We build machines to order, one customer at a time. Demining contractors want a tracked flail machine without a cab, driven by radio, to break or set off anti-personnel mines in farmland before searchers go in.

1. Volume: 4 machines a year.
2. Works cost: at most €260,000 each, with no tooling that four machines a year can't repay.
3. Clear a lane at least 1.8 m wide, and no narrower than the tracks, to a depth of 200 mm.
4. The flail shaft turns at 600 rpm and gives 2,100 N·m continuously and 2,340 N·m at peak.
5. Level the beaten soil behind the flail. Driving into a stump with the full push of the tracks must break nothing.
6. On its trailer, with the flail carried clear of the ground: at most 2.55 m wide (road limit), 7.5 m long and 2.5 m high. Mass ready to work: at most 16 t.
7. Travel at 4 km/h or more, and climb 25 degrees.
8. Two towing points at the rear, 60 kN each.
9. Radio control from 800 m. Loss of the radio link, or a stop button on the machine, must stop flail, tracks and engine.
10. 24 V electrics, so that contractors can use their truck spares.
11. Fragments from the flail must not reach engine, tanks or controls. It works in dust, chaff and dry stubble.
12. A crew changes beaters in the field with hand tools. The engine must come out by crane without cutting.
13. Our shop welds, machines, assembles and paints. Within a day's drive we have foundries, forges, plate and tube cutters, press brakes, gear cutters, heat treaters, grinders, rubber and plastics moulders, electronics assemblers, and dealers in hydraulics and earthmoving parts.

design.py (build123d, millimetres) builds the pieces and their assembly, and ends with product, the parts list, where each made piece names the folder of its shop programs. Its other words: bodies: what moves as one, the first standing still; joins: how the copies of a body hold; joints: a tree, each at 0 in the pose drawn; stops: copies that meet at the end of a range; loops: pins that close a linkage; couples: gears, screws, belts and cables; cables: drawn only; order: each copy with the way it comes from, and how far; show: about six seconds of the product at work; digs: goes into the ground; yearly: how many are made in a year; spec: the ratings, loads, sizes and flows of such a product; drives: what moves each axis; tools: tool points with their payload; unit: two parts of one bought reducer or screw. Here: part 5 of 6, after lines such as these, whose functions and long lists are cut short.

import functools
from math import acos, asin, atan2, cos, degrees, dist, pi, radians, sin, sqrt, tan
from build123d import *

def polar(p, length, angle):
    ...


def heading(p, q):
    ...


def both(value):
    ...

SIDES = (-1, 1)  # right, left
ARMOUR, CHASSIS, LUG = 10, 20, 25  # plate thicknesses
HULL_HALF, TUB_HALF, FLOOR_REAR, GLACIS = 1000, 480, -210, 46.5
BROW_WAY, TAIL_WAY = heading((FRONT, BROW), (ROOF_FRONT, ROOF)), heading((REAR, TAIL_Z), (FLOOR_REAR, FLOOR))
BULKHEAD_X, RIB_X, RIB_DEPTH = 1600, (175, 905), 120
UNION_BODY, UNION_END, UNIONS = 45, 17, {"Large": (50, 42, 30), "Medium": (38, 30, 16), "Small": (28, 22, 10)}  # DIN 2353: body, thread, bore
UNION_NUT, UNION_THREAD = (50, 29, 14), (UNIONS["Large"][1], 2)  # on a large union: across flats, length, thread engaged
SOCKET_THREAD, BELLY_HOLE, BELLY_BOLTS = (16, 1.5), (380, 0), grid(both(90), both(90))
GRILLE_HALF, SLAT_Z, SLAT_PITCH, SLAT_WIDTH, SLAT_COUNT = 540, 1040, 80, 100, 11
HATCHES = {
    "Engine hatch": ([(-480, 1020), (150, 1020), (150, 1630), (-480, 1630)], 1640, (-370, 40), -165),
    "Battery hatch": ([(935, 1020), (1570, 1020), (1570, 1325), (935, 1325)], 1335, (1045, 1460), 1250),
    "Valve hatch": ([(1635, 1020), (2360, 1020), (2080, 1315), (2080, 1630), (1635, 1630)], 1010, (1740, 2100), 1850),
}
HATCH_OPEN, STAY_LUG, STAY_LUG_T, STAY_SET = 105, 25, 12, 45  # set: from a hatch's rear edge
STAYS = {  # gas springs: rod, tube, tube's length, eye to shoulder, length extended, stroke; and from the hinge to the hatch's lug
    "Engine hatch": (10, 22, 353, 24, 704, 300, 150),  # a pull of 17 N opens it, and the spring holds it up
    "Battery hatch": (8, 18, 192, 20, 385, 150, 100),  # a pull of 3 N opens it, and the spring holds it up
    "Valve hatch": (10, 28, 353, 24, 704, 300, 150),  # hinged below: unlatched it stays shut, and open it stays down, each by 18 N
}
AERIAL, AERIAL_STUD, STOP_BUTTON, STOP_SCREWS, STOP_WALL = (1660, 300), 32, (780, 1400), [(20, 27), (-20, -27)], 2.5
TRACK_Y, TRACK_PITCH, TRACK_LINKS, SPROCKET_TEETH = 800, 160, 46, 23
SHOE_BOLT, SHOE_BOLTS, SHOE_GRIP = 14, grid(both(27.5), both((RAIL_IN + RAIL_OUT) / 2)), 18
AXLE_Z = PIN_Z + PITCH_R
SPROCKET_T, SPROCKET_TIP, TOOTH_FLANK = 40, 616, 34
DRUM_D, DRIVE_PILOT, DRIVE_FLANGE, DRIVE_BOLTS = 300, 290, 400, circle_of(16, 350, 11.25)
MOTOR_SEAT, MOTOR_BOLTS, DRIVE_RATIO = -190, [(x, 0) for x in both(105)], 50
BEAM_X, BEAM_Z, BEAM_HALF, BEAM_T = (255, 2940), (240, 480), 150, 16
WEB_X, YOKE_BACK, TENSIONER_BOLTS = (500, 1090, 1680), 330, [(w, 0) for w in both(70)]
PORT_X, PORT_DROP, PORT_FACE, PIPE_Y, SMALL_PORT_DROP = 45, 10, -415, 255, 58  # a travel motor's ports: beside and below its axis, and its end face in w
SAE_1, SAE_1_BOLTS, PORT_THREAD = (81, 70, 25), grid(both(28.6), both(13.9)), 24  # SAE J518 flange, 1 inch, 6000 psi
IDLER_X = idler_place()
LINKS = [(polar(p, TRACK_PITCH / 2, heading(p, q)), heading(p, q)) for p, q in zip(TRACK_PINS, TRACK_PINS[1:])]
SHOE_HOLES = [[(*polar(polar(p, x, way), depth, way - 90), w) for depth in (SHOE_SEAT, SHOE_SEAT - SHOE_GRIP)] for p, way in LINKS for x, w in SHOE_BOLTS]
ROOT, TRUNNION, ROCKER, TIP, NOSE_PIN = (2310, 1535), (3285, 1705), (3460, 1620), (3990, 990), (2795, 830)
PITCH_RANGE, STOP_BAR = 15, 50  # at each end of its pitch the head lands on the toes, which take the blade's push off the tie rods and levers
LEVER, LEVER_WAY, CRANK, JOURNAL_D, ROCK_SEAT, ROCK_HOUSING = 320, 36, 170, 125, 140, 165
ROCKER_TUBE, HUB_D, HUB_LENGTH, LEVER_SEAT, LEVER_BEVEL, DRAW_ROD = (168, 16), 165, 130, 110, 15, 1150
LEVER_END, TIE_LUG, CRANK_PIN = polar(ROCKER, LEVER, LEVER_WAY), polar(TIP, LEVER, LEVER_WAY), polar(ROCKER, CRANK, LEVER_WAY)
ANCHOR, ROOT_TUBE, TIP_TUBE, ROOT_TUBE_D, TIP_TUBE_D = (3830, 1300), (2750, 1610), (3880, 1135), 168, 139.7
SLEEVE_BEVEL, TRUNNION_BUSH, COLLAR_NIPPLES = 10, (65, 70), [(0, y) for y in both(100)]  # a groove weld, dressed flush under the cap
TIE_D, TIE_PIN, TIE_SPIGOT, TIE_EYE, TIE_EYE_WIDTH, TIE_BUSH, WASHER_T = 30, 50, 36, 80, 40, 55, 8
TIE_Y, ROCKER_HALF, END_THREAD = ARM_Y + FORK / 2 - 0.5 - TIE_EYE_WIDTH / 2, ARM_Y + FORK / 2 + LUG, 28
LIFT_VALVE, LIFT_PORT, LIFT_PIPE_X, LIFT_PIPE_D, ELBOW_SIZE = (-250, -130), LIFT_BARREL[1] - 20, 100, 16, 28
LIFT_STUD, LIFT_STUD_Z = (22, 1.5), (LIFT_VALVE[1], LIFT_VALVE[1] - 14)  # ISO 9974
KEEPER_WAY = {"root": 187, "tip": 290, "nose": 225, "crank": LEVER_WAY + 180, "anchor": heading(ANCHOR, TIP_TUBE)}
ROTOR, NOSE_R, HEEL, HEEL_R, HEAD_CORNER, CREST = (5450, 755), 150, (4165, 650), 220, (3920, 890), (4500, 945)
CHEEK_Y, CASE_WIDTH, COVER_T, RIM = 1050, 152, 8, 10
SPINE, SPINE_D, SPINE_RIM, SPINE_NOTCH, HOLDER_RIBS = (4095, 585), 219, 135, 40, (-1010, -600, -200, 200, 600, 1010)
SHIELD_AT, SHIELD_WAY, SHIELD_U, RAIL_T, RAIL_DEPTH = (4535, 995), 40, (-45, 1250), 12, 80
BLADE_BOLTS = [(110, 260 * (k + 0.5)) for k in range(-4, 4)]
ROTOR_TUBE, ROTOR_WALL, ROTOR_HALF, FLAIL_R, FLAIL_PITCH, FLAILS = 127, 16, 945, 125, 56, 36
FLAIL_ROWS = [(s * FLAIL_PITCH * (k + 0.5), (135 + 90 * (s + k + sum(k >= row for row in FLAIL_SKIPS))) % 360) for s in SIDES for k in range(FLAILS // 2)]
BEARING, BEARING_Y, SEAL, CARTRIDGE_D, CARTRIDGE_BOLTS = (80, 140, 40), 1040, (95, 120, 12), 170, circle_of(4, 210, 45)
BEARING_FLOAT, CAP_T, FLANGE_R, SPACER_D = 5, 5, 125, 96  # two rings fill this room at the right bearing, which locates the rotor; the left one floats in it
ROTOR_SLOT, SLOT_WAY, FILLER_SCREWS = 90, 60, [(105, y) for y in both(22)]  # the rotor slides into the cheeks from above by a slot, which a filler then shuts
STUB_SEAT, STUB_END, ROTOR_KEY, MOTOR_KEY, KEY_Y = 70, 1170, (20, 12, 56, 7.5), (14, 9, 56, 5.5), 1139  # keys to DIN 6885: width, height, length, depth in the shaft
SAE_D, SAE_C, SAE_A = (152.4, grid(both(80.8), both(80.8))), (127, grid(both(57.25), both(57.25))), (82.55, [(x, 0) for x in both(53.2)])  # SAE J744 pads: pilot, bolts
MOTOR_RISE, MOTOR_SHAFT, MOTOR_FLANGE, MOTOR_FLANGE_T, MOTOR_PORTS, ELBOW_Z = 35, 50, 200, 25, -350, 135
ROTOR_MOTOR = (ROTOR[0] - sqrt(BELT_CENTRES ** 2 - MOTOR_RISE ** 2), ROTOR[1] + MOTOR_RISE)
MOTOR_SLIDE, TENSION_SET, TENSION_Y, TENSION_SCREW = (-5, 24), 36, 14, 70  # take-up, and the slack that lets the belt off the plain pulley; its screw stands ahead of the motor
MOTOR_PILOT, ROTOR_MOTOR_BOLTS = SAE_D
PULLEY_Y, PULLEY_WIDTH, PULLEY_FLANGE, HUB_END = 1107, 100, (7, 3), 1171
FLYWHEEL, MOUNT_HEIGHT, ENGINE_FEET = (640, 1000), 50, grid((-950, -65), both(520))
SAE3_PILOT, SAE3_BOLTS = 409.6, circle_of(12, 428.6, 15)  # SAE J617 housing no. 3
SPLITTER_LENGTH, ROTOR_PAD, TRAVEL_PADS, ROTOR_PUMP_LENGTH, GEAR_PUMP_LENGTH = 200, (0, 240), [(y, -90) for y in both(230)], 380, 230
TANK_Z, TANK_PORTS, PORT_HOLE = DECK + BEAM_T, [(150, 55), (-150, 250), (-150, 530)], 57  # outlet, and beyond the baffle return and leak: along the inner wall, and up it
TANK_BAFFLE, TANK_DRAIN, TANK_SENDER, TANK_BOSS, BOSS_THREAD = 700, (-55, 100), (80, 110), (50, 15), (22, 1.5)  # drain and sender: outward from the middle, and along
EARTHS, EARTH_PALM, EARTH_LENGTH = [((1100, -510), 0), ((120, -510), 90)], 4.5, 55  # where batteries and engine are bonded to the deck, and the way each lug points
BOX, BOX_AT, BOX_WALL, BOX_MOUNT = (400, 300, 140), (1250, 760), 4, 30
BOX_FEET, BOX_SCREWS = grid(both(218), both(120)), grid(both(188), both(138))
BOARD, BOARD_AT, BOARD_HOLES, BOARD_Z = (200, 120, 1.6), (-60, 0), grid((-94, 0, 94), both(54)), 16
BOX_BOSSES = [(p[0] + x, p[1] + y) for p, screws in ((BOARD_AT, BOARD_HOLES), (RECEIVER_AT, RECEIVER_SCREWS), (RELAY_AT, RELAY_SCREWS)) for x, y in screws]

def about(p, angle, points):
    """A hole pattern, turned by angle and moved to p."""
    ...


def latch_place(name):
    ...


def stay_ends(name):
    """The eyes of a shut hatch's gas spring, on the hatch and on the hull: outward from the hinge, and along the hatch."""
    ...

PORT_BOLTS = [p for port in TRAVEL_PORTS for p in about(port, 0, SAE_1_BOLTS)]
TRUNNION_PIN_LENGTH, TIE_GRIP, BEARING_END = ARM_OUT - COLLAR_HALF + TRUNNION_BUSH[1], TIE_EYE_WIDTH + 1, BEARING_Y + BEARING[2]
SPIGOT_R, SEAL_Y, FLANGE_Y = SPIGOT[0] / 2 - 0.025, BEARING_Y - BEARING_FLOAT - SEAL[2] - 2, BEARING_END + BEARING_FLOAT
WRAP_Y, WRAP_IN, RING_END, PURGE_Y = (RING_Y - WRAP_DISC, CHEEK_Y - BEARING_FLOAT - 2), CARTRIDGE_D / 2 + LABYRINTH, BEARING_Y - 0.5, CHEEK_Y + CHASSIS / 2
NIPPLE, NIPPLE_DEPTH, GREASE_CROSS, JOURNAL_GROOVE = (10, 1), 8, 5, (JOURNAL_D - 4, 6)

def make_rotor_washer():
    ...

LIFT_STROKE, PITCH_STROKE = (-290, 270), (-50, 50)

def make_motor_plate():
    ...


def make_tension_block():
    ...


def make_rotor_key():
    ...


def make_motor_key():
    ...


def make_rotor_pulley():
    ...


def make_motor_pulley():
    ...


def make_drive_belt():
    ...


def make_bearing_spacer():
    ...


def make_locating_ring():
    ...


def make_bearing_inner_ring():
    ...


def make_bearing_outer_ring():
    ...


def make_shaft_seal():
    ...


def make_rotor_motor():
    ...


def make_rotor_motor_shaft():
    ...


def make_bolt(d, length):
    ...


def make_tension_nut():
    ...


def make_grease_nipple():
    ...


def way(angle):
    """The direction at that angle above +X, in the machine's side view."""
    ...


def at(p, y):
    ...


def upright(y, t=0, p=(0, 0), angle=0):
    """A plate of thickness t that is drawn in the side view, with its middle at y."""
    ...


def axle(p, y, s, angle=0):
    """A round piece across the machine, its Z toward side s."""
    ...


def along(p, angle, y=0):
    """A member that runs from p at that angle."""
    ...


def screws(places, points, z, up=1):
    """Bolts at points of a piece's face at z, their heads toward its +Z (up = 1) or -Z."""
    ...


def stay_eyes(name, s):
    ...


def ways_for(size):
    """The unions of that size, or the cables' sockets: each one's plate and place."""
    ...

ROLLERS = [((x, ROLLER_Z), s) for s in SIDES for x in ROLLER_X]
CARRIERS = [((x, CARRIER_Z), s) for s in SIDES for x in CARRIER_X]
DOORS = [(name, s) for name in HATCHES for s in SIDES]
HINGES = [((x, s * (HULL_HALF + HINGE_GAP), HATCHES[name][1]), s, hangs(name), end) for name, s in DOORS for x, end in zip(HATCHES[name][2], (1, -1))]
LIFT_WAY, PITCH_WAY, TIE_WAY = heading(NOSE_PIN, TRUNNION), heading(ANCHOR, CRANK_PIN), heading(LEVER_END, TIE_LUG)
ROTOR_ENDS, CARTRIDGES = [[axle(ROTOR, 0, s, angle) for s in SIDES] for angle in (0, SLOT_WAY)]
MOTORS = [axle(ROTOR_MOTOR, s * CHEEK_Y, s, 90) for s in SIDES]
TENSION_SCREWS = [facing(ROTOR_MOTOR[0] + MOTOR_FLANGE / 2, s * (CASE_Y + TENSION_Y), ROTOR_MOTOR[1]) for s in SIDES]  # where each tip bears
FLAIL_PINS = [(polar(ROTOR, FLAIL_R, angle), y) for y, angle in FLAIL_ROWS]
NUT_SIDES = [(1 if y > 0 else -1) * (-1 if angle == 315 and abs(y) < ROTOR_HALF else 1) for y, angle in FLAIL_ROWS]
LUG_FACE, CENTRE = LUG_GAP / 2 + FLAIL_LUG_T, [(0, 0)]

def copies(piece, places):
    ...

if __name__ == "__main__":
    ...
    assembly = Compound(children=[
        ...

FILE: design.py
        *copies(make_grease_nipple(), [along(polar(ROTOR, NOSE_R - RIM, SLOT_WAY), SLOT_WAY, s * PURGE_Y) for s in SIDES]),  # Purge nipple
        *copies(make_locating_ring(), [ROTOR_ENDS[0] * Location((0, 0, y)) for y in (BEARING_Y - BEARING_FLOAT, BEARING_END)]),  # Locating ring
        *copies(make_bearing_spacer(), ROTOR_ENDS),  # Bearing spacer
        *copies(make_shaft_seal(), screws(ROTOR_ENDS, CENTRE, SEAL_Y)),  # Shaft seal
        *copies(make_bearing_outer_ring(), screws(ROTOR_ENDS, [(0, 0)], BEARING_Y)),  # Bearing outer ring
        *copies(make_bearing_inner_ring(), screws(ROTOR_ENDS, [(0, 0)], BEARING_Y)),  # Bearing inner ring
        *copies(make_rotor_key(), [p * Location((STUB_SEAT / 2 - ROTOR_KEY[3], 0, KEY_Y)) for p in ROTOR_ENDS]),  # Rotor key
        *copies(make_rotor_pulley(), ROTOR_ENDS),  # Rotor pulley
        *copies(make_rotor_washer(), screws(ROTOR_ENDS, [(0, 0)], HUB_END)),  # Rotor washer
        *copies(make_rotor_motor(), MOTORS),  # Rotor motor
        *copies(make_rotor_motor_shaft(), MOTORS),  # Rotor motor shaft
        *copies(make_motor_plate(), screws(MOTORS, [(0, 0)], CHASSIS)),  # Motor plate
        *copies(make_bolt(20, 65), screws(MOTORS, ROTOR_MOTOR_BOLTS, -MOTOR_FLANGE_T, -1)),  # Rotor motor bolt
        *copies(make_tension_block(), [p * Location((-s * TENSION_Y, 0, TENSION_SET - CHASSIS / 2), (0, 0, 90 - 90 * s)) for p, s in zip(TENSION_SCREWS, SIDES)]),  # Tension block
        *copies(make_tension_nut(), screws(TENSION_SCREWS, [(0, 0)], TENSION_SET + CHASSIS / 2)),  # Tension nut
        *copies(make_bolt(12, TENSION_SCREW), screws(TENSION_SCREWS, [(0, 0)], TENSION_SCREW)),  # Tension screw
        *copies(make_motor_key(), [p * Location((MOTOR_SHAFT / 2 - MOTOR_KEY[3], 0, KEY_Y - CHEEK_Y)) for p in MOTORS]),  # Motor key
        *copies(make_motor_pulley(), screws(MOTORS, [(0, 0)], -CHEEK_Y)),  # Motor pulley
        *copies(make_bolt(16, 30), [axle(p, s * (HUB_END + WASHER_T), s) for p in (ROTOR, ROTOR_MOTOR) for s in SIDES]),  # Pulley bolt
        *copies(make_drive_belt(), [upright(s * (PULLEY_Y + PULLEY_WIDTH / 2)) for s in SIDES]),  # Drive belt
    ])


# ---------------------------------------------------------------- the product
WHITE, BLACK, YELLOW, GREY, ZINC, STEEL, RUBBER = "white paint", "#1c1d21 paint", "#b08c3c paint", "dark grey paint", "zinc steel", "steel", "black rubber"
S355, HARD, ALLOY, BRONZE = "structural steel S355", "wear steel 450 HB", "alloy steel 42CrMo4", "phosphor bronze"
BELTING = "rubber NR"  # the curtains are conveyor belting with fabric plies
MADE = [  # material, finish, pieces with their copies; armour plate is cut from wear steel
    (S355, BLACK, {
        "Tub floor": 1, "Tub side": 2, "Tail plate": 1, "Chin plate": 1, "Right deck": 1, "Left deck": 1, "Tow eye": 2, "Tow web": 2, "Cross member": 3, "Beam side": 4,
        "Beam top": 2, "Roller bar": 4, "Beam web": 6, "Drive plate": 2, "Drive rib": 4, "Chain guard": 8, "Front guard": 4, "Hand hole cover": 2, "Motor guard": 1,
        "Belly cover": 1, "Battery tray": 1, "Battery strap": 1, "Beam ledge": 2, "Travel pipe": 4, "Blade holder": 1, "Blade back": 1, "Holder rib": len(HOLDER_RIBS)}),
    (HARD, BLACK, {"Blade": 1}),
    (HARD, WHITE, {
        "Hull side": 2, "Brow plate": 1, "Roof": 1, "Rear plate": 1, "Roof lid": 2, "Filler cover": 2, "Nose lid": 1, "Engine hatch": 2, "Battery hatch": 2, "Valve hatch": 2,
        "Lid baffle": 2, "Hub plate": 2, "Shield": 1, "Apron": 1, "Case skid": 2}),
    (S355, WHITE, {
        "Glacis": 1, "Front wall": 1, "Bulkhead": 1, "Nose web": 2, "Side rib": 4, "Stringer": 2, "Shelf": 1, "Louvre cheek": 2, "Louvre": SLAT_COUNT, "Stay lug": 6,
        "Boom bracket": 4, "Nose lug": 2, "Lifting eye": 2, "Lashing lug": 2, "Stay foot": 4, "Long stay foot": 2, "Baffle rail": 4, "Extinguisher shelf": 1, "Extinguisher ring": 1,
        "Arm outer plate": 2, "Arm inner plate": 2, "Arm back": 2, "Arm belly": 2, "Root tube": 1, "Tip tube": 1, "Anchor lug": 2, "Hose eye": 2, "Pivot boss": 4, "Pin keeper": 7,
        "Trunnion sleeve": 2, "Trunnion cap": 2, "Rocker housing": 2, "Rocker shaft": 1, "Crank": 2, "Lever": 2, "Lever cap": 2, "Tie rod": 2, "Tie eye": 4, "End washer": 6,
        "Spine tube": 1, "Inner head lug": 2, "Outer head lug": 2, "Head cheek": 2, "Tension block": 2, "Case top": 2, "Case nose": 2, "Cover post": 10, "Right cover": 1,
        "Left cover": 1, "Nose cap": 2, "Outer chord": 2, "Inner chord": 2, "Top chord": 4, "Truss post": 10, "Truss brace": 6, "Truss strut": 2, "Side rail": 2,
        "Front rail": 1, "Side strip": 2, "Cover socket": 4, "Curtain stop": 2, "Slot filler": 2, "Shroud sill": 2, "Shroud frame": 1, "Roof lug": 2, "Arm doubler": 2,
        "Upper gusset": 2, "Lower gusset": 2, "Rocker hub": 2, "Pitch stop": 4}),
    (S355, GREY, {
        "Tank shell": 2, "Tank end": 4, "Tank top": 2, "Tank foot": 4, "Rotor tube": 1, "Rotor stub": 2, "Flail lug": 2 * FLAILS, "Bearing cartridge": 2, "Motor plate": 2,
        "Tank baffle": 2, "Bearing cap": 2, "Front strip": 1, "Wrap guard": 2}),
    (S355, ZINC, {"Rotor washer": 2, "Bearing spacer": 2}),
    (S355, "#c01818 paint", {"Prop leg": 2, "Prop back": 1}),
    (ALLOY, BLACK, {"Sprocket": 2}),
    (ALLOY, WHITE, {"Pivot pin": 7, "Tie pin": 4, "Rocker journal": 2}),
    (ALLOY, "blackened steel", {"Trunnion pin": 2, "Flail bush": FLAILS, "Hammer": FLAILS}),
    (BRONZE, "bronze", {"Pivot bush": 8, "Rocker bush": 2}),
    (BELTING, RUBBER, {"Side curtain": 2, "Rear curtain": 2, "Front curtain": 1, "Hose liner": 2, "Battery pad": 2}),
    ("FR4", "green", {"Driver board": 1}),
]
FINAL_DRIVE = f"planetary gearbox, track final drive {DRIVE_RATIO}:1, 20 kNm, with face seal and a spring-applied disc brake that 18 bar releases"
TRAVEL_MOTOR = "plug-in axial piston motor 63 cm3, 420 bar, with speed pickup, rear ports SAE J518 1 inch"
ROTOR_DRIVE = "bent-axis piston motor 180 cm3, 420 bar, with speed pickup and a loop flushing valve of 15 l/min"
TRACK = "track group B3, 46 links of 160 pitch with bolted 400 triple-grouser shoes"
LIFT_RAM = "hydraulic cylinder 100/60 x 560 with trunnion collar, position sensor and a steel head whose face bears 240 kN, 250 bar, and a load-holding valve that relieves at 300 bar and is piped in steel to the cap"
PITCH_RAM = "hydraulic cylinder 100/60 x 100 with cross-tube ends and position sensor, 250 bar, and a load-holding valve that relieves both ways at 300 bar"
ROLLER, CARRIER, IDLER = "track roller B3 with end collars, sealed for life", "carrier roller B3 on its stand", "front idler B3 with sliding blocks and yoke"
HINGE, LATCH, ROLLER_BEARING = "weld-on bullet hinge 20 x 120", "weld-on quarter-turn latch with square key", "sealed spherical roller bearing 22216, 80 x 140 x 40"
STOP_STATION = "emergency stop in a 68 mm box with rear cable entry, latching 40 mm head, 2 NC"
GAS_SPRINGS = {  # name as sold, kg of its tube, kg of its rod
    "Engine hatch": ("damped gas strut 10/22 x 300, 704 between its eyes, 700 N", 0.27, 0.24),
    "Battery hatch": ("damped gas strut 8/18 x 150, 385 between its eyes, 300 N", 0.11, 0.09),
    "Valve hatch": ("damped gas traction strut 10/28 x 300, 704 between its eyes, 400 N", 0.5, 0.24),
}
PITCHES = {4: 0.7, 6: 1, 8: 1.25, 10: 1.5, 12: 1.75, 14: 2, 16: 2, 20: 2.5}


def threads(d, points, z0, z1, male=False):
    """d is a coarse thread's diameter, or a fine one's diameter and pitch."""
    d, pitch = d if isinstance(d, tuple) else (d, PITCHES[d])
    return [{"male": male, "d": d, "pitch": pitch, "from": [x, y, z0], "to": [x, y, z1]} for x, y in points]


def threads_along_x(d, points, x0, x1):
    return [{"male": False, "d": d, "pitch": PITCHES[d], "from": [x0, y, z], "to": [x1, y, z]} for y, z in points]


BOUGHT = {  # copies, name as sold, finish, kg, threads
    "Hinge pin half": (12, HINGE, WHITE, 0.18),
    "Hinge socket half": (12, HINGE, WHITE, 0.13),
    "Latch housing": (6, LATCH, ZINC, 0.05),
    "Latch tongue": (6, LATCH, "blackened steel", 0.07),
    **{f"{name} stay tube": (2, sold, BLACK, kg) for name, (sold, kg, _) in GAS_SPRINGS.items()},
    **{f"{name} stay rod": (2, sold, "chrome", kg) for name, (sold, _, kg) in GAS_SPRINGS.items()},
    "Stay screw": (12, "shoulder screw 8 x 12, M6, ISO 7379, 12.9", "blackened steel", 0.012, threads(6, CENTRE, -2.6, -11, True)),
    "Extinguisher": (1, "powder fire extinguisher 6 kg", "#c01818 paint", 9.5),
    "Large union": (len(ways_for("Large")), "weld-in bulkhead union DIN 2353 30S", ZINC, 0.65, threads(UNION_THREAD, CENTRE, 0, UNION_END, True)),
    **{f"{size} union": (len(ways_for(size)), f"weld-in bulkhead union DIN 2353 {series}", ZINC, kg) for size, series, kg in (("Medium", "20S", 0.36), ("Small", "14S", 0.24))},
    "Union nut": (len(ways_for("Large")), "union nut DIN 3870 30S with cutting ring", ZINC, 0.25, threads(UNION_THREAD, CENTRE, 0, UNION_NUT[2] + 3)),
    "Pipe flange": (4, "socket-weld flange SAE J518 1 inch 6000 psi for 30 tube, with NBR O-ring", BLACK, 0.85),
    "Shroud seal": (1, "self-adhesive EPDM foam strip 25 x 15, 3.7 m", RUBBER, 0.2),
    "Cable socket": (len(ways_for(None)), "bulkhead feed-through for M12 sensor plugs, M16 x 1.5, IP67", "nickel", 0.05, threads(SOCKET_THREAD, CENTRE, 0, -CHASSIS, True)),
    "Lid screen": (2, "framed stainless wire screen 900 x 1000, 2 mm mesh", WHITE, 5.5),
    "Drive spindle": (2, FINAL_DRIVE, BLACK, 72, threads(16, DRIVE_BOLTS, -BEAM_HALF, -125) + threads(16, MOTOR_BOLTS, MOTOR_SEAT, MOTOR_SEAT + 30)),
    "Drive drum": (2, FINAL_DRIVE, BLACK, 95, threads(16, DRIVE_BOLTS, -SPROCKET_T / 2, -45)),
    "Sun shaft": (2, FINAL_DRIVE, STEEL, 4),
    "Travel motor": (2, TRAVEL_MOTOR, GREY, 29, threads(12, PORT_BOLTS, PORT_FACE, PORT_FACE + PORT_THREAD)),
    "Travel motor shaft": (2, TRAVEL_MOTOR, STEEL, 6),
    "Track roller": (16, ROLLER, BLACK, 20),
    "Roller axle": (16, ROLLER, BLACK, 9),
    "Carrier roller": (4, CARRIER, BLACK, 16),
    "Carrier stand": (4, CARRIER, BLACK, 7),
    "Idler": (2, IDLER, BLACK, 112),
    "Idler yoke": (2, IDLER, BLACK, 42, threads_along_x(16, TENSIONER_BOLTS, -YOKE_BACK, 35 - YOKE_BACK)),
    "Track tensioner": (2, "track recoil unit with grease cylinder, 90 kN preload", BLACK, 58, threads(16, TENSIONER_BOLTS, 0, 28)),
    "Track chain": (2, TRACK, YELLOW, 345, [{"male": False, "d": SHOE_BOLT, "pitch": PITCHES[SHOE_BOLT], "from": p, "to": q} for p, q in SHOE_HOLES]),
    "Track shoe": (2 * TRACK_LINKS, TRACK, YELLOW, 8.6, threads(SHOE_BOLT, SHOE_BOLTS, 0, -SHOE_GRIP, True)),
    "Engine": (1, "six-cylinder turbo diesel engine 8.9 l, 194 kW at 2200 rpm, with J1939 controller, fan, lagged manifold and turbocharger, 24 V starter and 100 A alternator, SAE 3 housing", GREY, 790,
               threads_along_x(10, SAE3_BOLTS, 0, -22)),
    "Engine mount": (4, "rubber mount 100 x 50, M16 stud and tapped hole", RUBBER, 1.1, threads(16, CENTRE, 0, -CHASSIS, True) + threads(16, CENTRE, MOUNT_HEIGHT, MOUNT_HEIGHT - 24)),
    "Pump splitter": (1, "pump drive with flexible coupling, SAE 3, three pads 1:1", GREY, 165,
                      threads(20, about(ROTOR_PAD, 0, SAE_D[1]), SPLITTER_LENGTH, SPLITTER_LENGTH - 35)
                      + threads(12, [p for pad in TRAVEL_PADS for p in about(pad, 0, SAE_C[1])], SPLITTER_LENGTH, SPLITTER_LENGTH - 35)),
    "Rotor pump": (1, "closed-circuit axial piston pump 145 cm3, 420 bar, 24 V proportional control, SAE D", BLACK, 96,
                   threads(10, SAE_A[1], ROTOR_PUMP_LENGTH, ROTOR_PUMP_LENGTH - 22)),
    "Travel pump": (2, "closed-circuit axial piston pump 71 cm3, 420 bar, 24 V proportional control, SAE C", BLACK, 50),
    "Gear pump": (1, "tandem gear pump 45 + 22 cm3, 250 bar, common inlet, SAE A", "aluminium", 11),
    "Cooler pack": (1, "water, charge air and oil cooler with cowl, 200 kW, with a 3 bar bypass valve across the oil core", BLACK, 150),
    "Silencer": (1, "exhaust silencer 250 x 780 on brackets", "stainless steel", 24),
    "Air cleaner": (1, "two-stage air cleaner 260 x 520 on brackets", "black plastic", 9),
    "Spark arrester": (1, "exhaust spark arrester 96 with flanged elbow", "stainless steel", 3),
    "Filler": (2, "weld-in filler neck 80 with breather cap", ZINC, 0.6),
    "Fuel port": (len(TANK_PORTS), "weld-on tank flange G 1/2", GREY, 0.7),
    "Oil port": (len(TANK_PORTS), "weld-on tank flange G 2", GREY, 0.3),
    "Tank boss": (4, "weld-on threaded boss M22 x 1.5", GREY, 0.19, threads(BOSS_THREAD, CENTRE, 0, TANK_BOSS[1])),
    "Drain plug": (2, "screw plug DIN 908 M22 x 1.5 with sealing ring", ZINC, 0.05, threads(BOSS_THREAD, CENTRE, 0, -12, True)),
    "Level sender": (2, "capacitive level sender 900 long, M22 x 1.5, 24 V, 0.5 to 4.5 V", "aluminium", 0.45, threads(BOSS_THREAD, CENTRE, 0, -12, True)),
    "Battery": (2, "lead-acid battery 12 V 100 Ah, size L5", "black plastic", 24),
    "Isolator": (1, "battery isolator 24 V 300 A with a 125 A fuse on its battery side, and fuses of 400 A and 15 A on its switched side", "black plastic", 1.2),
    "Earth lug": (len(EARTHS), "tinned copper cable lug DIN 46235, 70 mm2, M12", "tin", 0.045),
    "Valve block": (1, "proportional valve bank, two sections and an unloading inlet, 24 V 0.8 A coils, 250 bar relief", GREY, 17),
    "Brake valve": (1, "3/2 solenoid valve in its body, 24 V 0.8 A, vents when off", GREY, 2.6),
    "Oil filter": (1, "charge pressure filter 10 um, 120 l/min, with 25 bar relief, on its bracket", GREY, 12),
    "Box mount": (4, "rubber buffer mount 30 x 30 M8, stud 20 mm and tapped hole", RUBBER, 0.05, threads(8, CENTRE, 0, -CHASSIS, True) + threads(8, CENTRE, BOX_MOUNT, BOX_MOUNT - 8)),
    "Control box": (1, "die-cast enclosure IP66 400 x 300 x 140 with cable glands", "light grey paint", 4.5,
                    threads(4, BOX_BOSSES, BOARD_Z, BOX_WALL) + threads(4, BOX_SCREWS, BOX[2], BOX[2] - 12)),
    "Control box lid": (1, "lid with gasket for a 400 x 300 enclosure", "light grey paint", 1),
    "Radio receiver": (1, "radio remote control receiver 433 MHz, 24 V 3 W, serial link, two stop relays and a reset relay, 800 m", "yellow plastic", 0.9),
    "Safety relay": (1, "two-channel safety relay PL e, force-guided contacts 24 V 8 A, monitored reset", "yellow plastic", 0.35),
    "Aerial": (1, "low-profile vehicle aerial 433 MHz, M16 stud", "black plastic", 0.25, threads(16, CENTRE, 0, -AERIAL_STUD, True)),
    "Stop box": (1, STOP_STATION, "grey plastic", 0.07),
    "Stop lid": (1, STOP_STATION, "#d8b820 plastic", 0.04),
    "Stop button": (1, STOP_STATION, "red plastic", 0.03),
    **{f"{name} nipple": (n, "grease nipple DIN 71412 A M10 x 1", "blackened steel", 0.007, threads(NIPPLE, CENTRE, 0, -5.5, True))
       for name, n in (("Grease", 7), ("Collar", 2), ("Rocker", 2), ("Tie", 4), ("Purge", 2))},
    **{f"{name} shim": (n, "pack of pin shims 60 x 90, 4 thick", ZINC, 0.11) for name, n in (("Pin", 14), ("Trunnion", 2))},

    "Rocker shim": (2, "pack of pin shims 125 x 156, 4 thick", ZINC, 0.21),
    "Trunnion bush": (2, "wrapped bronze bush 60 x 65 x 70 with grease pockets", "bronze", 0.29),
    "Draw rod": (1, "threaded rod DIN 976 M16 x 1150, 10.9", WHITE, 1.5, threads(16, CENTRE, *both(DRAW_ROD / 2), True)),
    "Lift barrel": (1, LIFT_RAM, WHITE, 63, threads(NIPPLE, COLLAR_NIPPLES, 60, 60 - NIPPLE_DEPTH) + threads(LIFT_STUD, [(LIFT_PIPE_X, 0)], LIFT_STUD_Z[0], LIFT_STUD_Z[1] - 4)),
    "Lift pipe": (1, LIFT_RAM, BLACK, 0.8, threads(LIFT_STUD, [(LIFT_PIPE_X, 0)], *LIFT_STUD_Z, True)),
    "Lift rod": (1, LIFT_RAM, "chrome", 27),
    "Pitch barrel": (1, PITCH_RAM, WHITE, 20),
    "Pitch rod": (1, PITCH_RAM, "chrome", 12),
    "Tie bush": (4, "wrapped bronze bush 50 x 55 x 40 with grease pockets", "bronze", 0.14),
    "Manifold": (1, "rotor motor manifold with cross-port relief valves, 380 bar", GREY, 13),
    "Flail chain": (FLAILS, "weldable boron steel flail chain 13 x 39, four links and a long wear link", "#3a3026 paint", 0.85),
    "Shaft seal": (2, "shaft seal DIN 3760 95 x 120 x 12 NBR", RUBBER, 0.08),
    "Seal ring": (2, "hardened inner ring IR 85 x 95 x 26, ground without lead for seals", STEEL, 0.29),
    "Bearing outer ring": (2, ROLLER_BEARING, STEEL, 1.1),
    "Bearing inner ring": (2, ROLLER_BEARING, STEEL, 1.3),
    "Rotor key": (2, "parallel key DIN 6885 A 20 x 12 x 56", STEEL, 0.1),
    "Motor key": (2, "parallel key DIN 6885 A 14 x 9 x 56", STEEL, 0.05),
    "Rotor motor": (2, ROTOR_DRIVE, GREY, 38),
    "Rotor motor shaft": (2, ROTOR_DRIVE, STEEL, 8, threads(16, CENTRE, STUB_END - CHEEK_Y, STUB_END - CHEEK_Y - 30)),
    "Locating ring": (2, "bearing locating ring FRB 5/140", STEEL, 0.08),
    "Rotor pulley": (2, "toothed pulley 14M x 90, 56 teeth, with taper bush 3525 for 70", "blackened steel", 24),
    "Motor pulley": (2, "flanged toothed pulley 14M x 90, 45 teeth, with taper bush 3525 for 50", "blackened steel", 17),
    "Drive belt": (2, "polyurethane toothed belt 14M-3136-90 with carbon cord", RUBBER, 2.3),
}
FASTENERS = {  # grade 10.9; all that have no lock nut go in with thread lock
    "Roof bolt": (16, "ISO4017 M10x20"), "Filler bolt": (4, "ISO4017 M10x16"), "Nose bolt": (4, "ISO4017 M10x25"), "Belly bolt": (4, "ISO4017 M12x40"),
    "Hand hole bolt": (4, "ISO4017 M10x20"), "Drive bolt": (32, "ISO4017 M16x50"), "Travel motor bolt": (4, "ISO4017 M16x45"), "Sprocket bolt": (32, "ISO4017 M16x65"),
    "Guard bolt": (4, "ISO4017 M12x25"), "Roller bolt": (64, "ISO4017 M16x45"), "Carrier bolt": (8, "ISO4017 M16x40"), "Yoke bolt": (4, "ISO4017 M16x45"),
    "Tensioner bolt": (4, "ISO4017 M16x45"), "Engine bolt": (4, "ISO4017 M16x40"), "Splitter bolt": (12, "ISO4017 M10x30"), "Rotor pump bolt": (4, "ISO4017 M20x50"),
    "Travel pump bolt": (8, "ISO4017 M12x45"), "Gear pump bolt": (2, "ISO4017 M10x30"), "Cooler bolt": (4, "ISO4017 M12x30"), "Shelf bolt": (2, "ISO4017 M10x20"),
    "Arrester bolt": (2, "ISO4017 M10x16"), "Tank bolt": (8, "ISO4017 M12x35"), "Strap bolt": (2, "ISO4017 M12x25"), "Isolator bolt": (2, "ISO4017 M8x16"),
    "Foot bolt": (4, "ISO4017 M12x30"), "Box bolt": (4, "ISO4017 M8x10"), "Board screw": (6, "ISO4762 M4x10"), "Receiver screw": (2, "ISO4762 M4x10"),
    "Box screw": (4, "ISO4762 M4x10"), "Aerial nut": (1, "ISO7040 M16"), "Stop screw": (2, "ISO4762 M4x20"), "Stop nut": (2, "ISO10511 M4"),
    "Keeper bolt": (14, "ISO4017 M12x30"), "Cap bolt": (6, "ISO4017 M12x30"), "Trunnion bolt": (2, "ISO4017 M16x35"), "Draw nut": (2, "ISO7040 M16"),
    "Tie bolt": (4, "ISO4017 M16x30"), "Cover screw": (10, "ISO10642 M10x25"), "Blade bolt": (len(BLADE_BOLTS), "ISO4017 M16x35"), "Side curtain bolt": (16, "ISO4017 M10x25"),
    "Front curtain bolt": (9, "ISO4017 M10x25"), "Manifold bolt": (2, "ISO4017 M12x150"), "Flail bolt": (FLAILS, "ISO4017 M16x60"), "Flail nut": (FLAILS, "ISO7040 M16"),
    "Cartridge bolt": (8, "ISO4017 M16x40"), "Rotor motor bolt": (8, "ISO4017 M20x65"), "Tension screw": (2, "ISO4017 M12x70"), "Tension nut": (2, "ISO4032 M12"),
    "Pulley bolt": (4, "ISO4017 M16x30"), "Slot filler bolt": (4, "ISO4017 M10x35"), "Screen bolt": (8, "ISO4017 M10x16"), "Lid plug": (4, "ISO4017 M12x20"),
    "Cleaner bolt": (2, "ISO4017 M10x25"), "Brake valve bolt": (2, "ISO4017 M8x25"), "Relay screw": (2, "ISO4762 M4x10"), "Flange screw": (16, "ISO4762 M12x45"),
    "Earth bolt": (len(EARTHS), "ISO4017 M12x20"), "Prop bolt": (2, "ISO4017 M10x50"),
}
PIECES = {
    **{name: {"folder": name.lower().replace(" ", "_"), "material": material, "finish": finish} for material, finish, names in MADE for name in names},
    **{name: {"bought": sold, "finish": finish, "grams": 1000 * kg, **({"threads": tapped[0]} if tapped else {})} for name, (_, sold, finish, kg, *tapped) in BOUGHT.items()},
    **{name: {"bought": sold} for name, (_, sold) in FASTENERS.items()},
}
for name in ("Hinge pin half", "Hinge socket half", "Latch housing", "Latch tongue", "Filler", "Fuel port", "Oil port", "Tank boss", "Pipe flange", *[f"{size} union" for size in UNIONS]):
    PIECES[name]["material"] = "mild steel"
PIECES["Shroud seal"]["material"], PIECES["Earth lug"]["material"] = "foam", "copper"
PIECES["Flail chain"]["material"] = "bolt steel 23MnB4"
for name in ("Roof bolt", "Filler bolt", "Nose bolt", "Keeper bolt", "Cap bolt", "Trunnion bolt", "Draw nut", "Tie bolt", "Cover screw", "Screen bolt", "Lid plug"):
    PIECES[name]["finish"] = WHITE  # painted over with the machine
for name in ("Sprocket bolt", "Drive bolt", "Roller bolt", "Carrier bolt"):
    PIECES[name]["finish"] = BLACK
COUNT = {**{name: n for *_, names in MADE for name, n in names.items()}, **{name: row[0] for name, row in (BOUGHT | FASTENERS).items()}}
HAND = {-1: "right", 1: "left"}
UP, DOWN, AHEAD, ASTERN, ACROSS = (0, 0, 1), (0, 0, -1), (1, 0, 0), (-1, 0, 0), (0, 1, 0)


def every(*names):
    """All copies of these pieces; a name with its number is one copy."""
    return [copy for name in names for copy in ([f"{name}-{k + 1}" for k in range(COUNT[name])] if name in COUNT else [name])]


def some(name, *numbers):
    return [f"{name}-{k}" for k in numbers]


def side(s, *names):
    """The copies on one side; those on the right are numbered first."""
    return [copy for name in names for copy in (every(name)[COUNT[name] // 2:] if s > 0 else every(name)[:COUNT[name] // 2])]


def joined(how, first, *others):
    """Joins the copies of the first piece with those of each other one, shared out in their order."""
    a = every(first) if isinstance(first, str) else first
    lists = [every(b) if isinstance(b, str) else b for b in others]
    return [[a[k * len(a) // n], b[k * len(b) // n], how] for b in lists for n in [max(len(a), len(b))] for k in range(n)]


def welded(first, *others):
    return joined("weld", first, *others)


def put(names, come=None, travel=300):
    names = every(names) if isinstance(names, str) else names
    return {"put": names, **({"from": come, "travel": travel} if come else {})}


def sideways(name, travel=300, out=1):
    """Two steps: each side's copies come from outside, or with out = -1 from the middle."""
    return [put(side(s, name), (0, s * out, 0), travel) for s in SIDES]


def led(names, *path):
    return {"put": every(names) if isinstance(names, str) else names, "path": list(path)}


def group(name, *steps):
    return {"group": name, "steps": list(steps)}


def hinge(name, on, p, y=0, axis=ACROSS, moves=None, **more):
    return {"name": name, "type": "hinge", "on": on, "moves": moves or name, "at": at(p, y), "axis": axis, **more}


def pin_set(*numbers):
    return [copy for k in numbers for copy in (f"Pivot pin-{k}", f"Pin keeper-{k}", f"Grease nipple-{k}", *some("Keeper bolt", 2 * k - 1, 2 * k),
                                              *some("Pin shim", 2 * k - 1, 2 * k))]


def pin_steps(k, s, keeper):
    come = (0, s, 0)
    clear = [(-600, 0, 0)] if keeper == "tip" else []
    shims = put(some("Pin shim", 2 * k - 1, 2 * k), way(70 if keeper == "tip" else 25), 200)
    return [shims, put(some("Pivot pin", k), come, 210), led(some("Pin keeper", k), at(polar((0, 0), 8, KEEPER_WAY[keeper]), 0), (0, 40 * s, 0), *clear),
            put(some("Keeper bolt", 2 * k - 1, 2 * k) + some("Grease nipple", k), come, 40)]


def door(k):
    """The k-th hatch: its body's name and its copy."""
    name, s = DOORS[k]
    return f"{HAND[s]} {name.lower()}", side(s, name)[0]


def stay(k):
    """The tube and the rod of the k-th hatch's gas spring."""
    name, s = DOORS[k]
    return side(s, f"{name} stay tube", f"{name} stay rod")


def stay_foot(k):
    return f"Stay foot-{k + 1}" if k < COUNT["Stay foot"] else f"Long stay foot-{k + 1 - COUNT['Stay foot']}"


def ways_in(plate, *sizes):
    """The unions of these sizes in that plate; without sizes, its cable sockets."""
    return [f"{f'{size} union' if size else 'Cable socket'}-{k}" for size in sizes or [None] for k, (host, _) in enumerate(ways_for(size), 1) if host == plate]


def door_joints(k):
    (name, s), (body, _) = DOORS[k], door(k)
    (p, _, up, _), (near, far), (shut, end) = HINGES[2 * k], stay_eyes(name, s), stay_ends(name)
    swung, = about((0, 0), -HATCH_OPEN, [shut])
    axis, turn = (s * up, 0, 0), heading(shut, end) - heading(swung, end) - HATCH_OPEN
    return [
        hinge(f"{body} latch", body, latch_place(name), s * HULL_HALF, holds_by=[f"Latch tongue-{k + 1}", *side(s, "Hull side")]),
        hinge(body, "hull", (p[0], p[2]), p[1], axis, range=[0, HATCH_OPEN], after={f"{body} latch": 90}, holds_by=stay(k)),
        hinge(f"{body} stay tube", body, (near[0], near[2]), near[1], axis, range=[turn - 1, 1]),
        {"name": f"{body} stay rod", "type": "slide", "on": f"{body} stay tube", "moves": f"{body} stay rod", "at": far, "axis": tuple((Vector(far) - Vector(near)).normalized()),
         "range": [-5, STAYS[name][4] - dist(shut, end) + 0.5]},
    ]


def tie_set(*numbers):
    return [copy for name in ("Tie pin", "Tie nipple", "End washer", "Tie bolt") for copy in some(name, *numbers)]


RAISE = (0, -1, 0)  # about this axis a positive angle lifts what points forward
EACH_DOOR = range(len(DOORS))
END_LUGS = [lug for s in SIDES for lug in side(s, "Flail lug")[-2:]]  # the outermost pairs stand on the stubs
BODIES = {
    "hull": ["Tub floor-1"],
    **{f"{HAND[s]} sprocket": side(s, "Drive drum", "Sprocket", "Sprocket bolt") for s in SIDES},
    **{f"{HAND[s]} travel motor": side(s, "Sun shaft", "Travel motor shaft") for s in SIDES},
    **{f"{HAND[s]} idler": side(s, "Idler") for s in SIDES},
    **{copy.lower(): [copy] for copy in every("Track roller", "Carrier roller")},
    **{door(k)[0]: [door(k)[1], f"Latch housing-{k + 1}", f"Stay lug-{k + 1}", f"Stay screw-{2 * k + 1}", *some("Hinge socket half", 2 * k + 1, 2 * k + 2)] for k in EACH_DOOR},
    **{f"{door(k)[0]} latch": [f"Latch tongue-{k + 1}"] for k in EACH_DOOR},
    **{f"{door(k)[0]} stay {half}": [copy] for k in EACH_DOOR for half, copy in zip(("tube", "rod"), stay(k))},
    "boom": pin_set(7) + every(
        "Arm outer plate", "Arm inner plate", "Arm back", "Arm belly", "Root tube", "Tip tube", "Anchor lug", "Hose eye", "Hose liner", "Pivot boss", "Pivot bush",
        "Trunnion sleeve", "Trunnion pin", "Trunnion shim", "Trunnion cap", "Cap bolt", "Trunnion bolt", "Rocker housing", "Rocker bush", "Arm doubler", "Upper gusset", "Lower gusset"),
    "lift barrel": every("Lift barrel", "Lift pipe", "Trunnion bush", "Collar nipple"), "lift rod": ["Lift rod-1"], "pitch barrel": ["Pitch barrel-1"], "pitch rod": ["Pitch rod-1"],
    "rocker": every("Rocker shaft", "Rocker journal", "Rocker shim", "Rocker nipple", "Crank", "Rocker hub", "Lever", "Lever cap", "Draw rod", "Draw nut") + pin_set(6) + tie_set(1, 3),
    **{f"{HAND[s]} tie rod": side(s, "Tie rod", "Tie eye", "Tie bush") for s in SIDES},
    "head": pin_set(3, 4) + tie_set(2, 4) + every(
        "Spine tube", "Inner head lug", "Outer head lug", "Head cheek", "Case top", "Case skid", "Case nose", "Cover post", "Right cover", "Left cover", "Cover screw", "Shield",
        "Apron", "Blade holder", "Blade", "Blade bolt", "Outer chord", "Inner chord", "Top chord", "Truss post", "Truss brace", "Truss strut", "Side rail", "Front rail",
        "Side curtain", "Side strip", "Side curtain bolt", "Front curtain", "Front strip", "Front curtain bolt", "Manifold", "Manifold bolt", "Bearing cartridge", "Cartridge bolt",
        "Shaft seal", "Bearing outer ring", "Rotor motor", "Motor plate", "Rotor motor bolt", "Tension block", "Tension screw", "Tension nut", "Drive belt", "Bearing cap", "Locating ring",
        "Slot filler", "Slot filler bolt", "Holder rib", "Cover socket", "Hub plate", "Curtain stop", "Rear curtain", "Blade back", "Nose cap", "Purge nipple", "Pitch stop"),
    "rotor": every("Rotor tube", "Rotor stub", "Flail lug", "Flail bush", "Flail bolt", "Flail nut", "Bearing inner ring", "Bearing spacer", "Rotor key", "Rotor pulley", "Rotor washer")
    + every("Wrap guard", "Seal ring") + some("Pulley bolt", 1, 2),
    **{f"{HAND[s]} rotor motor": side(s, "Rotor motor shaft", "Motor key", "Motor pulley") + [f"End washer-{5 + (s > 0)}", f"Pulley bolt-{3 + (s > 0)}"] for s in SIDES},
    **{f"flail {k}": [f"Flail chain-{k}", f"Hammer-{k}"] for k in range(1, FLAILS + 1)},  # each swings as one; its links also hinge on each other
}
JOINTS = [
    # the idlers also slide in the beams, set by grease and 60 back against the recoil springs; those slides are no joints here
    *[hinge(f"{HAND[s]} {name}", "hull", (x, AXLE_Z), s * TRACK_Y) for s in SIDES for name, x in (("sprocket", 0), ("travel motor", 0), ("idler", IDLER_X))],
    *[hinge(copy.lower(), "hull", p, s * TRACK_Y) for copy, (p, s) in zip(every("Track roller", "Carrier roller"), ROLLERS + CARRIERS)],
    hinge("lift", "hull", ROOT, axis=RAISE, moves="boom", range=[-20, 20]),
    hinge("lift barrel", "boom", TRUNNION, range=[-12, 12]),
    {"name": "lift rod", "type": "slide", "on": "lift barrel", "moves": "lift rod", "at": at(TRUNNION, 0), "axis": way(LIFT_WAY + 180), "range": LIFT_STROKE},
    hinge("pitch", "boom", TIP, axis=RAISE, moves="head", range=both(PITCH_RANGE)),
    hinge("rocker", "boom", ROCKER, axis=RAISE, range=[-16, 16]),
    *[hinge(f"{HAND[s]} tie rod", "rocker", LEVER_END, s * TIE_Y, range=[-16, 16]) for s in SIDES],
    hinge("pitch barrel", "boom", ANCHOR, range=[-3, 3]),
    {"name": "pitch rod", "type": "slide", "on": "pitch barrel", "moves": "pitch rod", "at": at(ANCHOR, 0), "axis": way(PITCH_WAY), "range": PITCH_STROKE},
    hinge("rotor", "head", ROTOR),
    # with its bolts slack, a motor slides in its slots to tension the belt; that setting is no joint here
    *[hinge(f"{HAND[s]} rotor motor", "head", ROTOR_MOTOR, s * CHEEK_Y) for s in SIDES],
    *[hinge(f"flail {k + 1}", "rotor", p, y, RAISE, slack=True) for k, (p, y) in enumerate(FLAIL_PINS)],
    *[joint for k in EACH_DOOR for joint in door_joints(k)],
]
JOINS = [  # MAG fillet welds. Every seam where plates of one weldment meet is welded; listed are those that hold each piece
    *welded("Tub side", "Tub floor", "Tail plate", "Chin plate", "Glacis", "Rear plate", every("Right deck", "Left deck")), *welded("Cross member", "Tub floor"),
    *welded("Hull side", every("Right deck", "Left deck"), "Glacis", "Front wall", "Brow plate", "Roof", "Rear plate", "Bulkhead", "Side rib"), *welded("Hull side-1", "Shelf"),
    *[join for plate in ("Glacis-1", "Tub floor-1") for join in welded(plate, ways_in(plate, *UNIONS))], *welded("Baffle rail", "Roof lid", "Lid baffle"),
    *welded("Nose web", "Front wall", "Glacis", "Bulkhead"), *welded("Roof", "Stringer", "Roof lug"), *welded("Front wall", "Boom bracket", "Lifting eye", "Lashing lug"),
    *welded("Glacis", "Nose lug", "Chin plate"), *welded("Louvre cheek-1", "Louvre"), *welded("Louvre cheek-2", "Louvre"), *welded("Tail plate", "Tow web"),
    *welded("Rear plate", "Louvre cheek", "Tow eye", "Tow web", "Extinguisher shelf", "Extinguisher ring"), ["Extinguisher-1", "Extinguisher shelf-1", "rests"],
    *welded("Prop back", "Prop leg"),
    *welded("Shroud sill", "Rear plate"), *welded("Shroud frame", "Shroud sill", "Louvre cheek"), *joined("glue", "Shroud seal", "Shroud frame"),
    *[join for k in EACH_DOOR for join in welded(door(k)[1], [*some("Hinge socket half", 2 * k + 1, 2 * k + 2), f"Latch housing-{k + 1}", f"Stay lug-{k + 1}"])],
    *[join for k in EACH_DOOR for join in welded(side(DOORS[k][1], "Hull side"), [*some("Hinge pin half", 2 * k + 1, 2 * k + 2), stay_foot(k)])],
    *welded("Beam side", "Beam top", "Roller bar"), *welded("Beam top", "Beam web"), *welded("Roller bar", "Chain guard", "Front guard"),
    *welded("Drive plate", "Drive rib", some("Beam side", 1, 3)), *welded("Beam side-1", "Cross member"), *welded("Beam side-3", "Cross member"),
    *welded("Beam ledge", some("Beam side", 2, 4)), *welded("Travel pipe", "Pipe flange"),
    *welded("Tank shell", "Tank end", "Tank top", "Tank foot", "Tank baffle", every("Fuel port", "Oil port"), some("Tank boss", 1, 3)),
    *welded("Tank top", "Tank end", "Filler", some("Tank boss", 2, 4)),
    *welded("Right deck", "Battery tray"), *joined("glue", "Battery pad", "Battery strap"),
    *[join for plate in ("Arm outer plate", "Arm inner plate") for join in welded(plate, "Arm back", "Arm belly", "Pivot boss", "Trunnion sleeve", "Rocker housing")],
    *welded("Arm doubler", "Arm inner plate", "Trunnion sleeve", "Upper gusset", "Lower gusset", "Hose eye", "Root tube"), *welded("Trunnion sleeve", "Upper gusset", "Lower gusset"),
    *welded("Arm inner plate", "Tip tube"), *welded("Tip tube", "Anchor lug"), *joined("glue", "Hose liner", "Hose eye"),
    *welded("Rocker shaft", "Crank", "Rocker hub"), *welded("Rocker journal", "Lever"), *welded("Tie rod", "Tie eye"),
    *joined("press", "Pivot bush", "Pivot boss"), *joined("press", "Rocker bush", "Rocker housing"),
    *joined("press", "Tie bush", "Tie eye"), *joined("press", "Trunnion bush", "Lift barrel"),  # a wrapped bush is sold oversize and drawn as fitted
    *welded("Spine tube", "Inner head lug", "Outer head lug", "Head cheek", "Holder rib"), *welded("Apron", "Inner head lug", "Outer head lug"),
    *welded("Pitch stop", "Inner head lug", "Outer head lug"),
    *welded("Blade holder", "Spine tube", "Inner head lug", "Outer head lug", "Holder rib"), *welded("Blade back", "Blade holder", "Spine tube", some("Holder rib", 1, len(HOLDER_RIBS))),
    *welded("Head cheek", "Case top", "Case skid", "Case nose", "Cover post", "Tension block", "Apron", "Shield"), *welded("Case nose", "Case skid"), *welded("Nose cap", "Slot filler"),
    *welded(every("Right cover", "Left cover"), "Cover socket", "Hub plate", "Curtain stop"),
    *welded("Shield", "Top chord", "Truss post", "Truss brace", "Truss strut", "Side rail"), *welded("Side rail", "Front rail"),
    *welded("Outer chord", "Case top", some("Top chord", 1, 2), every("Truss post")[:6], some("Truss brace", 1, 2), some("Truss brace", 5, 6)),
    *welded("Inner chord", "Inner head lug", some("Top chord", 3, 4), every("Truss post")[6:], some("Truss brace", 3, 4), "Truss strut"),
    *welded("Rotor tube", "Rotor stub", [lug for lug in every("Flail lug") if lug not in END_LUGS]), *welded("Rotor stub", END_LUGS),
    *welded("Hammer", "Flail chain"), *joined("press", "Rotor stub", "Bearing inner ring", "Seal ring"),
    *joined("press", "Shaft seal", "Bearing cartridge"),  # its rubber jacket is sold 0.3 oversize and drawn as fitted
]


def built(name, steps, *path):
    """What is built aside, and then led in."""
    return [group(name, *steps), led([f"@{name}"], *path)]


def each_side(steps):
    return [step for s in SIDES for step in steps(s)]


def through_roof(names, lift, dx, dy):
    return led(names, *[move for move in ((0, 0, lift), (dx, 0, 0), (0, dy, 0)) if any(move)], (0, 0, 1300))


def beam_steps(s):
    inward = (0, -s, 0)
    return built(f"{HAND[s]} beam", [
        put(side(s, "Beam top")), put(side(s, "Beam web"), DOWN), put(side(s, "Beam side"), DOWN), put(side(s, "Roller bar"), DOWN),
        put(side(s, "Chain guard", "Front guard"), DOWN), put(side(s, "Beam ledge"), (0, s, 0)), put(side(s, "Drive plate"), inward),
        put(side(s, "Drive rib"), inward)], (0, 600 * s, 0))


def door_steps(k):
    (name, copy), s = door(k), DOORS[k][1]
    return [
        *built(name, [put([copy]), put(some("Hinge socket half", 2 * k + 1, 2 * k + 2), (0, s, 0)), put(some("Stay lug", k + 1), (0, -s, 0))], (0, 300 * s, 0)),
        put(some("Hinge pin half", 2 * k + 1), ASTERN, 40), put(some("Hinge pin half", 2 * k + 2), AHEAD, 40), put([stay_foot(k)], (0, -s, 0)),
        put([f"Latch housing-{k + 1}", f"Latch tongue-{k + 1}"], (0, -s, 0)),  # the tongue goes in once its housing is welded and painted
    ]


def wall_steps(s):
    return built(f"{HAND[s]} side", [put(side(s, "Hull side")), *[step for k in EACH_DOOR if DOORS[k][1] == s for step in door_steps(k)]], (0, 300 * s, 0))


def stay_steps(k):
    name, s = DOORS[k]
    past_bulkhead = [(0, 0, -90), (-500, 0, 0)] if HATCHES[name][0][0][0] > BULKHEAD_X else []
    path = [(30, 0, 0), (0, -200 * s, 0), *past_bulkhead, (0, -400 * s, 0), (0, 0, 1300)]
    return [led(stay(k), *path), led(some("Stay screw", 2 * k + 1, 2 * k + 2), *path)]


HOSE_NUTS, PIPE_NUTS = [[copy.replace("Large union", "Union nut") for copy in ways_in(plate, "Large")] for plate in ("Glacis-1", "Tub floor-1")]


def pipe_steps(k, s):
    return [*built(f"travel pipe {k}", [put(f"Travel pipe-{k}"), put(f"Pipe flange-{k}", (0, s, 0), 50), put(PIPE_NUTS[k - 1], UP, 50)], (0, 0, -400)),
            led(every("Flange screw")[4 * k - 4:4 * k], (0, -50 * s, 0), (0, 0, -400))]


def track_steps(s):
    out, inward = (0, s, 0), (0, -s, 0)
    return [
        *built(f"{HAND[s]} final drive", [put(side(s, "Drive spindle", "Drive drum", "Sun shaft")), put(side(s, "Sprocket"), out), put(side(s, "Sprocket bolt"), out, 80)],
               (0, 43 * s, 0), (-1300, 0, 0)),
        led(side(s, "Drive bolt"), (0, -70 * s, 0), (-1300, 0, 0)),
        put(side(s, "Travel motor", "Travel motor shaft"), inward, 150), led(side(s, "Travel motor bolt"), (0, -170 * s, 0), (0, 0, -500)),
        *pipe_steps(2 + s, s), *pipe_steps(3 + s, s),
        *built(f"{HAND[s]} idler unit", [put(side(s, "Idler", "Idler yoke")), put(side(s, "Track tensioner"), ASTERN), put(side(s, "Yoke bolt"), ASTERN, 50)], (1300, 0, 0)),
        put(side(s, "Tensioner bolt"), ASTERN, 50), put(side(s, "Hand hole cover"), UP, 50), put(side(s, "Hand hole bolt"), UP, 30),
        *[put([roller, axle_], DOWN) for roller, axle_ in zip(side(s, "Track roller"), side(s, "Roller axle"))], put(side(s, "Roller bolt"), DOWN, 60),
        *[put([roller, stand], UP, 100) for roller, stand in zip(side(s, "Carrier roller"), side(s, "Carrier stand"))], led(side(s, "Carrier bolt"), (0, 0, 230), (0, 500 * s, 0)),
        {"put": side(s, "Track chain"), "in_place": "wound"},  # it is laid round the wheels with its shoes on, and closed by its master pin
        *[led([shoe], at(polar((0, 0), SHOE_GRIP + 7, angle - 90), 0), (0, 500 * s, 0)) for shoe, (_, angle) in zip(side(s, "Track shoe"), LINKS)],
    ]


def tank_steps(s):
    (a, b), (drain, sender) = side(s, "Tank end"), side(s, "Tank boss")
    return [
        *built(f"{HAND[s]} tank", [
            put(side(s, "Tank shell")), put([a], ASTERN), put([b], AHEAD), put([*side(s, "Tank foot"), drain], DOWN), put(side(s, "Tank baffle"), UP, 1000),
            put(side(s, "Tank top"), UP, 800), put([*side(s, "Filler"), sender], UP), put("Oil port" if s > 0 else "Fuel port", (0, -s, 0))],
            (0, 0, 5), (0, -730 * s, 0), (0, 0, 1300)),
        led(side(s, "Drain plug"), (0, 0, -60), (0, 500 * s, 0)), put(side(s, "Level sender"), UP, 1100),
        *[through_roof(side(s, "Tank bolt")[k::2], 45, 60 * e, -400 * s) for k, e in enumerate(SIDES)],
    ]


def round_about(name, points, lift):
    """Bolts of a flange on the engine's axis: each is brought in from the side."""
    return [led([copy], (lift, 0, 0), (0, *polar((0, 0), 500, heading((0, 0), p)))) for copy, p in zip(every(name), points)]


def arm_steps(s):
    out = (0, s, 0)
    return [put(side(s, "Arm inner plate")), put(side(s, "Arm doubler"), (0, -s, 0)), put(side(s, "Trunnion sleeve"), out, 500), put(side(s, "Arm back", "Arm belly"), out),
            put(side(s, "Arm outer plate"), out), put(side(s, "Pivot boss", "Rocker housing"), out, 500), put(side(s, "Upper gusset", "Lower gusset", "Hose eye"), (0, -s, 0))]


def lever_steps(s):
    return built(f"{HAND[s]} lever", [put(side(s, "Rocker journal")), put(side(s, "Lever"), (0, s, 0), 60), put(side(s, "Rocker shim"), (0, -s, 0))], (0, 300 * s, 0))


def flail_steps(k):
    angle, e = FLAIL_ROWS[k - 1][1], NUT_SIDES[k - 1]
    clear = (300 if cos(radians(angle)) > 0 else -300, 0, 0), (0, 0, -700)
    return [*built(f"flail {k}", [put(f"Flail chain-{k}"), put(f"Hammer-{k}", DOWN, 50), put(f"Flail bush-{k}", ACROSS, 50)], *clear),
            led(f"Flail bolt-{k}", (0, -62 * e, 0), *clear), led(f"Flail nut-{k}", (0, 25 * e, 0), *clear)]


def belt_drive_steps(s):
    out, (rotor_bolt, motor_bolt) = (0, s, 0), some("Pulley bolt", 1 + (s > 0), 3 + (s > 0))
    rings = [put([ring_], out) for ring_ in every("Locating ring") if s < 0]
    return [
        *built(f"{HAND[s]} cartridge", [put(side(s, "Bearing cartridge")), put(side(s, "Shaft seal"), (0, -s, 0), 30)], (0, 300 * s, 0)),
        *built(f"{HAND[s]} filler", [put(side(s, "Slot filler")), put(side(s, "Nose cap"), out), put(side(s, "Purge nipple"), way(SLOT_WAY), 20)], *OUT_OF_SLOT),
        *rings[:1], put(side(s, "Bearing outer ring", "Bearing inner ring"), out), *rings[1:], put(side(s, "Bearing cap"), out),
        put(side(s, "Cartridge bolt", "Slot filler bolt"), out, 60), put(side(s, "Bearing spacer"), out),
        led(side(s, "Rotor motor", "Rotor motor shaft"), (0, -135 * s, 0), (-100, 0, 600)), put(side(s, "Motor plate"), out),
        led(side(s, "Rotor motor bolt")[:2], (0, -450 * s, 0), (0, 0, 700)), put(side(s, "Rotor motor bolt")[2:], (0, -s, 0), 70),
        put(side(s, "Tension nut"), out), led(side(s, "Tension screw"), (TENSION_SCREW, 0, 0), (0, 300 * s, 0)),
        put(side(s, "Rotor key"), AHEAD, 20), put(side(s, "Motor key"), UP, 20),
        put(side(s, "Rotor pulley", "Motor pulley"), out),
        put([*side(s, "Rotor washer"), f"End washer-{5 + (s > 0)}"], out), put([rotor_bolt, motor_bolt], out, 60),
        {"put": side(s, "Drive belt"), "in_place": "wound"},  # with the motor slid forward, it is laid over the flanged pulley and pushed onto the plain one
        *built(f"{HAND[s]} cover", [put(f"{HAND[s].title()} cover"), put(side(s, "Cover socket"), (0, -s, 0)), put(side(s, "Hub plate", "Curtain stop"), out)],
               (0, 300 * s, 0)),
        put(side(s, "Cover screw"), out, 40),
    ]


def tie_steps(s):
    return [
        *built(f"{HAND[s]} tie rod", [put(side(s, "Tie rod")), put(side(s, "Tie eye"), ACROSS), put(side(s, "Tie bush"), ACROSS, 60), put(side(s, "Tie pin"), (0, -s, 0), 90),
                                       put(side(s, "Tie nipple"), (0, -s, 0), 20)], (0, -(LUG + 1) * s, 0), at(polar((0, 0), 300, LEVER_WAY + 30), 0)),
        put(some("End washer", 2 + s, 3 + s), (0, s, 0), 60), put(side(s, "Tie bolt"), (0, s, 0), 60),
    ]


def lid_steps(k):
    return built(f"roof lid {k}", [put(f"Roof lid-{k}"), put(some("Baffle rail", 2 * k - 1, 2 * k), DOWN), put(f"Lid baffle-{k}", DOWN)], (0, 0, 300))


SHIELD_BACK, OFF_GLACIS, OUT_OF_SLOT = way(SHIELD_WAY + 90), way(90 - GLACIS), [at(polar((0, 0), 280, SLOT_WAY), 0), (400, 0, 0)]
HULL_STEPS = [  # welded, bored in line and painted
    put("Tub floor"), *sideways("Tub side"), put("Tail plate", way(180 + TAIL_WAY), 900), put("Chin plate", OFF_GLACIS), put("Cross member", DOWN), *each_side(beam_steps),
    put(every("Right deck", "Left deck"), UP), put("Battery tray", UP), put("Rear plate", ASTERN), put("Tow web", way(TAIL_WAY + 90)), put("Bulkhead", UP, 1300),
    put("Nose web", UP, 1000), put("Glacis", OFF_GLACIS), put("Front wall", AHEAD), *each_side(wall_steps), put("Side rib", UP, 1300), put("Shelf", UP, 600),
    *built("roof", [put("Roof"), put("Stringer", DOWN)], (0, 0, 300)), put("Brow plate", way(BROW_WAY - 90)),
    put(every("Boom bracket", "Lifting eye", "Lashing lug", "Nose lug"), AHEAD), put("Louvre cheek", ASTERN), put("Louvre", way(225), 150),
    through_roof("Shroud sill", 0, 150, 0), through_roof("Shroud frame", 0, 100, 0), put("Roof lug", UP),
    put(every("Tow eye", "Extinguisher shelf", "Extinguisher ring"), ASTERN),
    *[put(ways_in(plate, *sizes), come, 100) for sizes in (UNIONS, ()) for plate, come in (("Glacis-1", OFF_GLACIS), ("Tub floor-1", DOWN))],
]
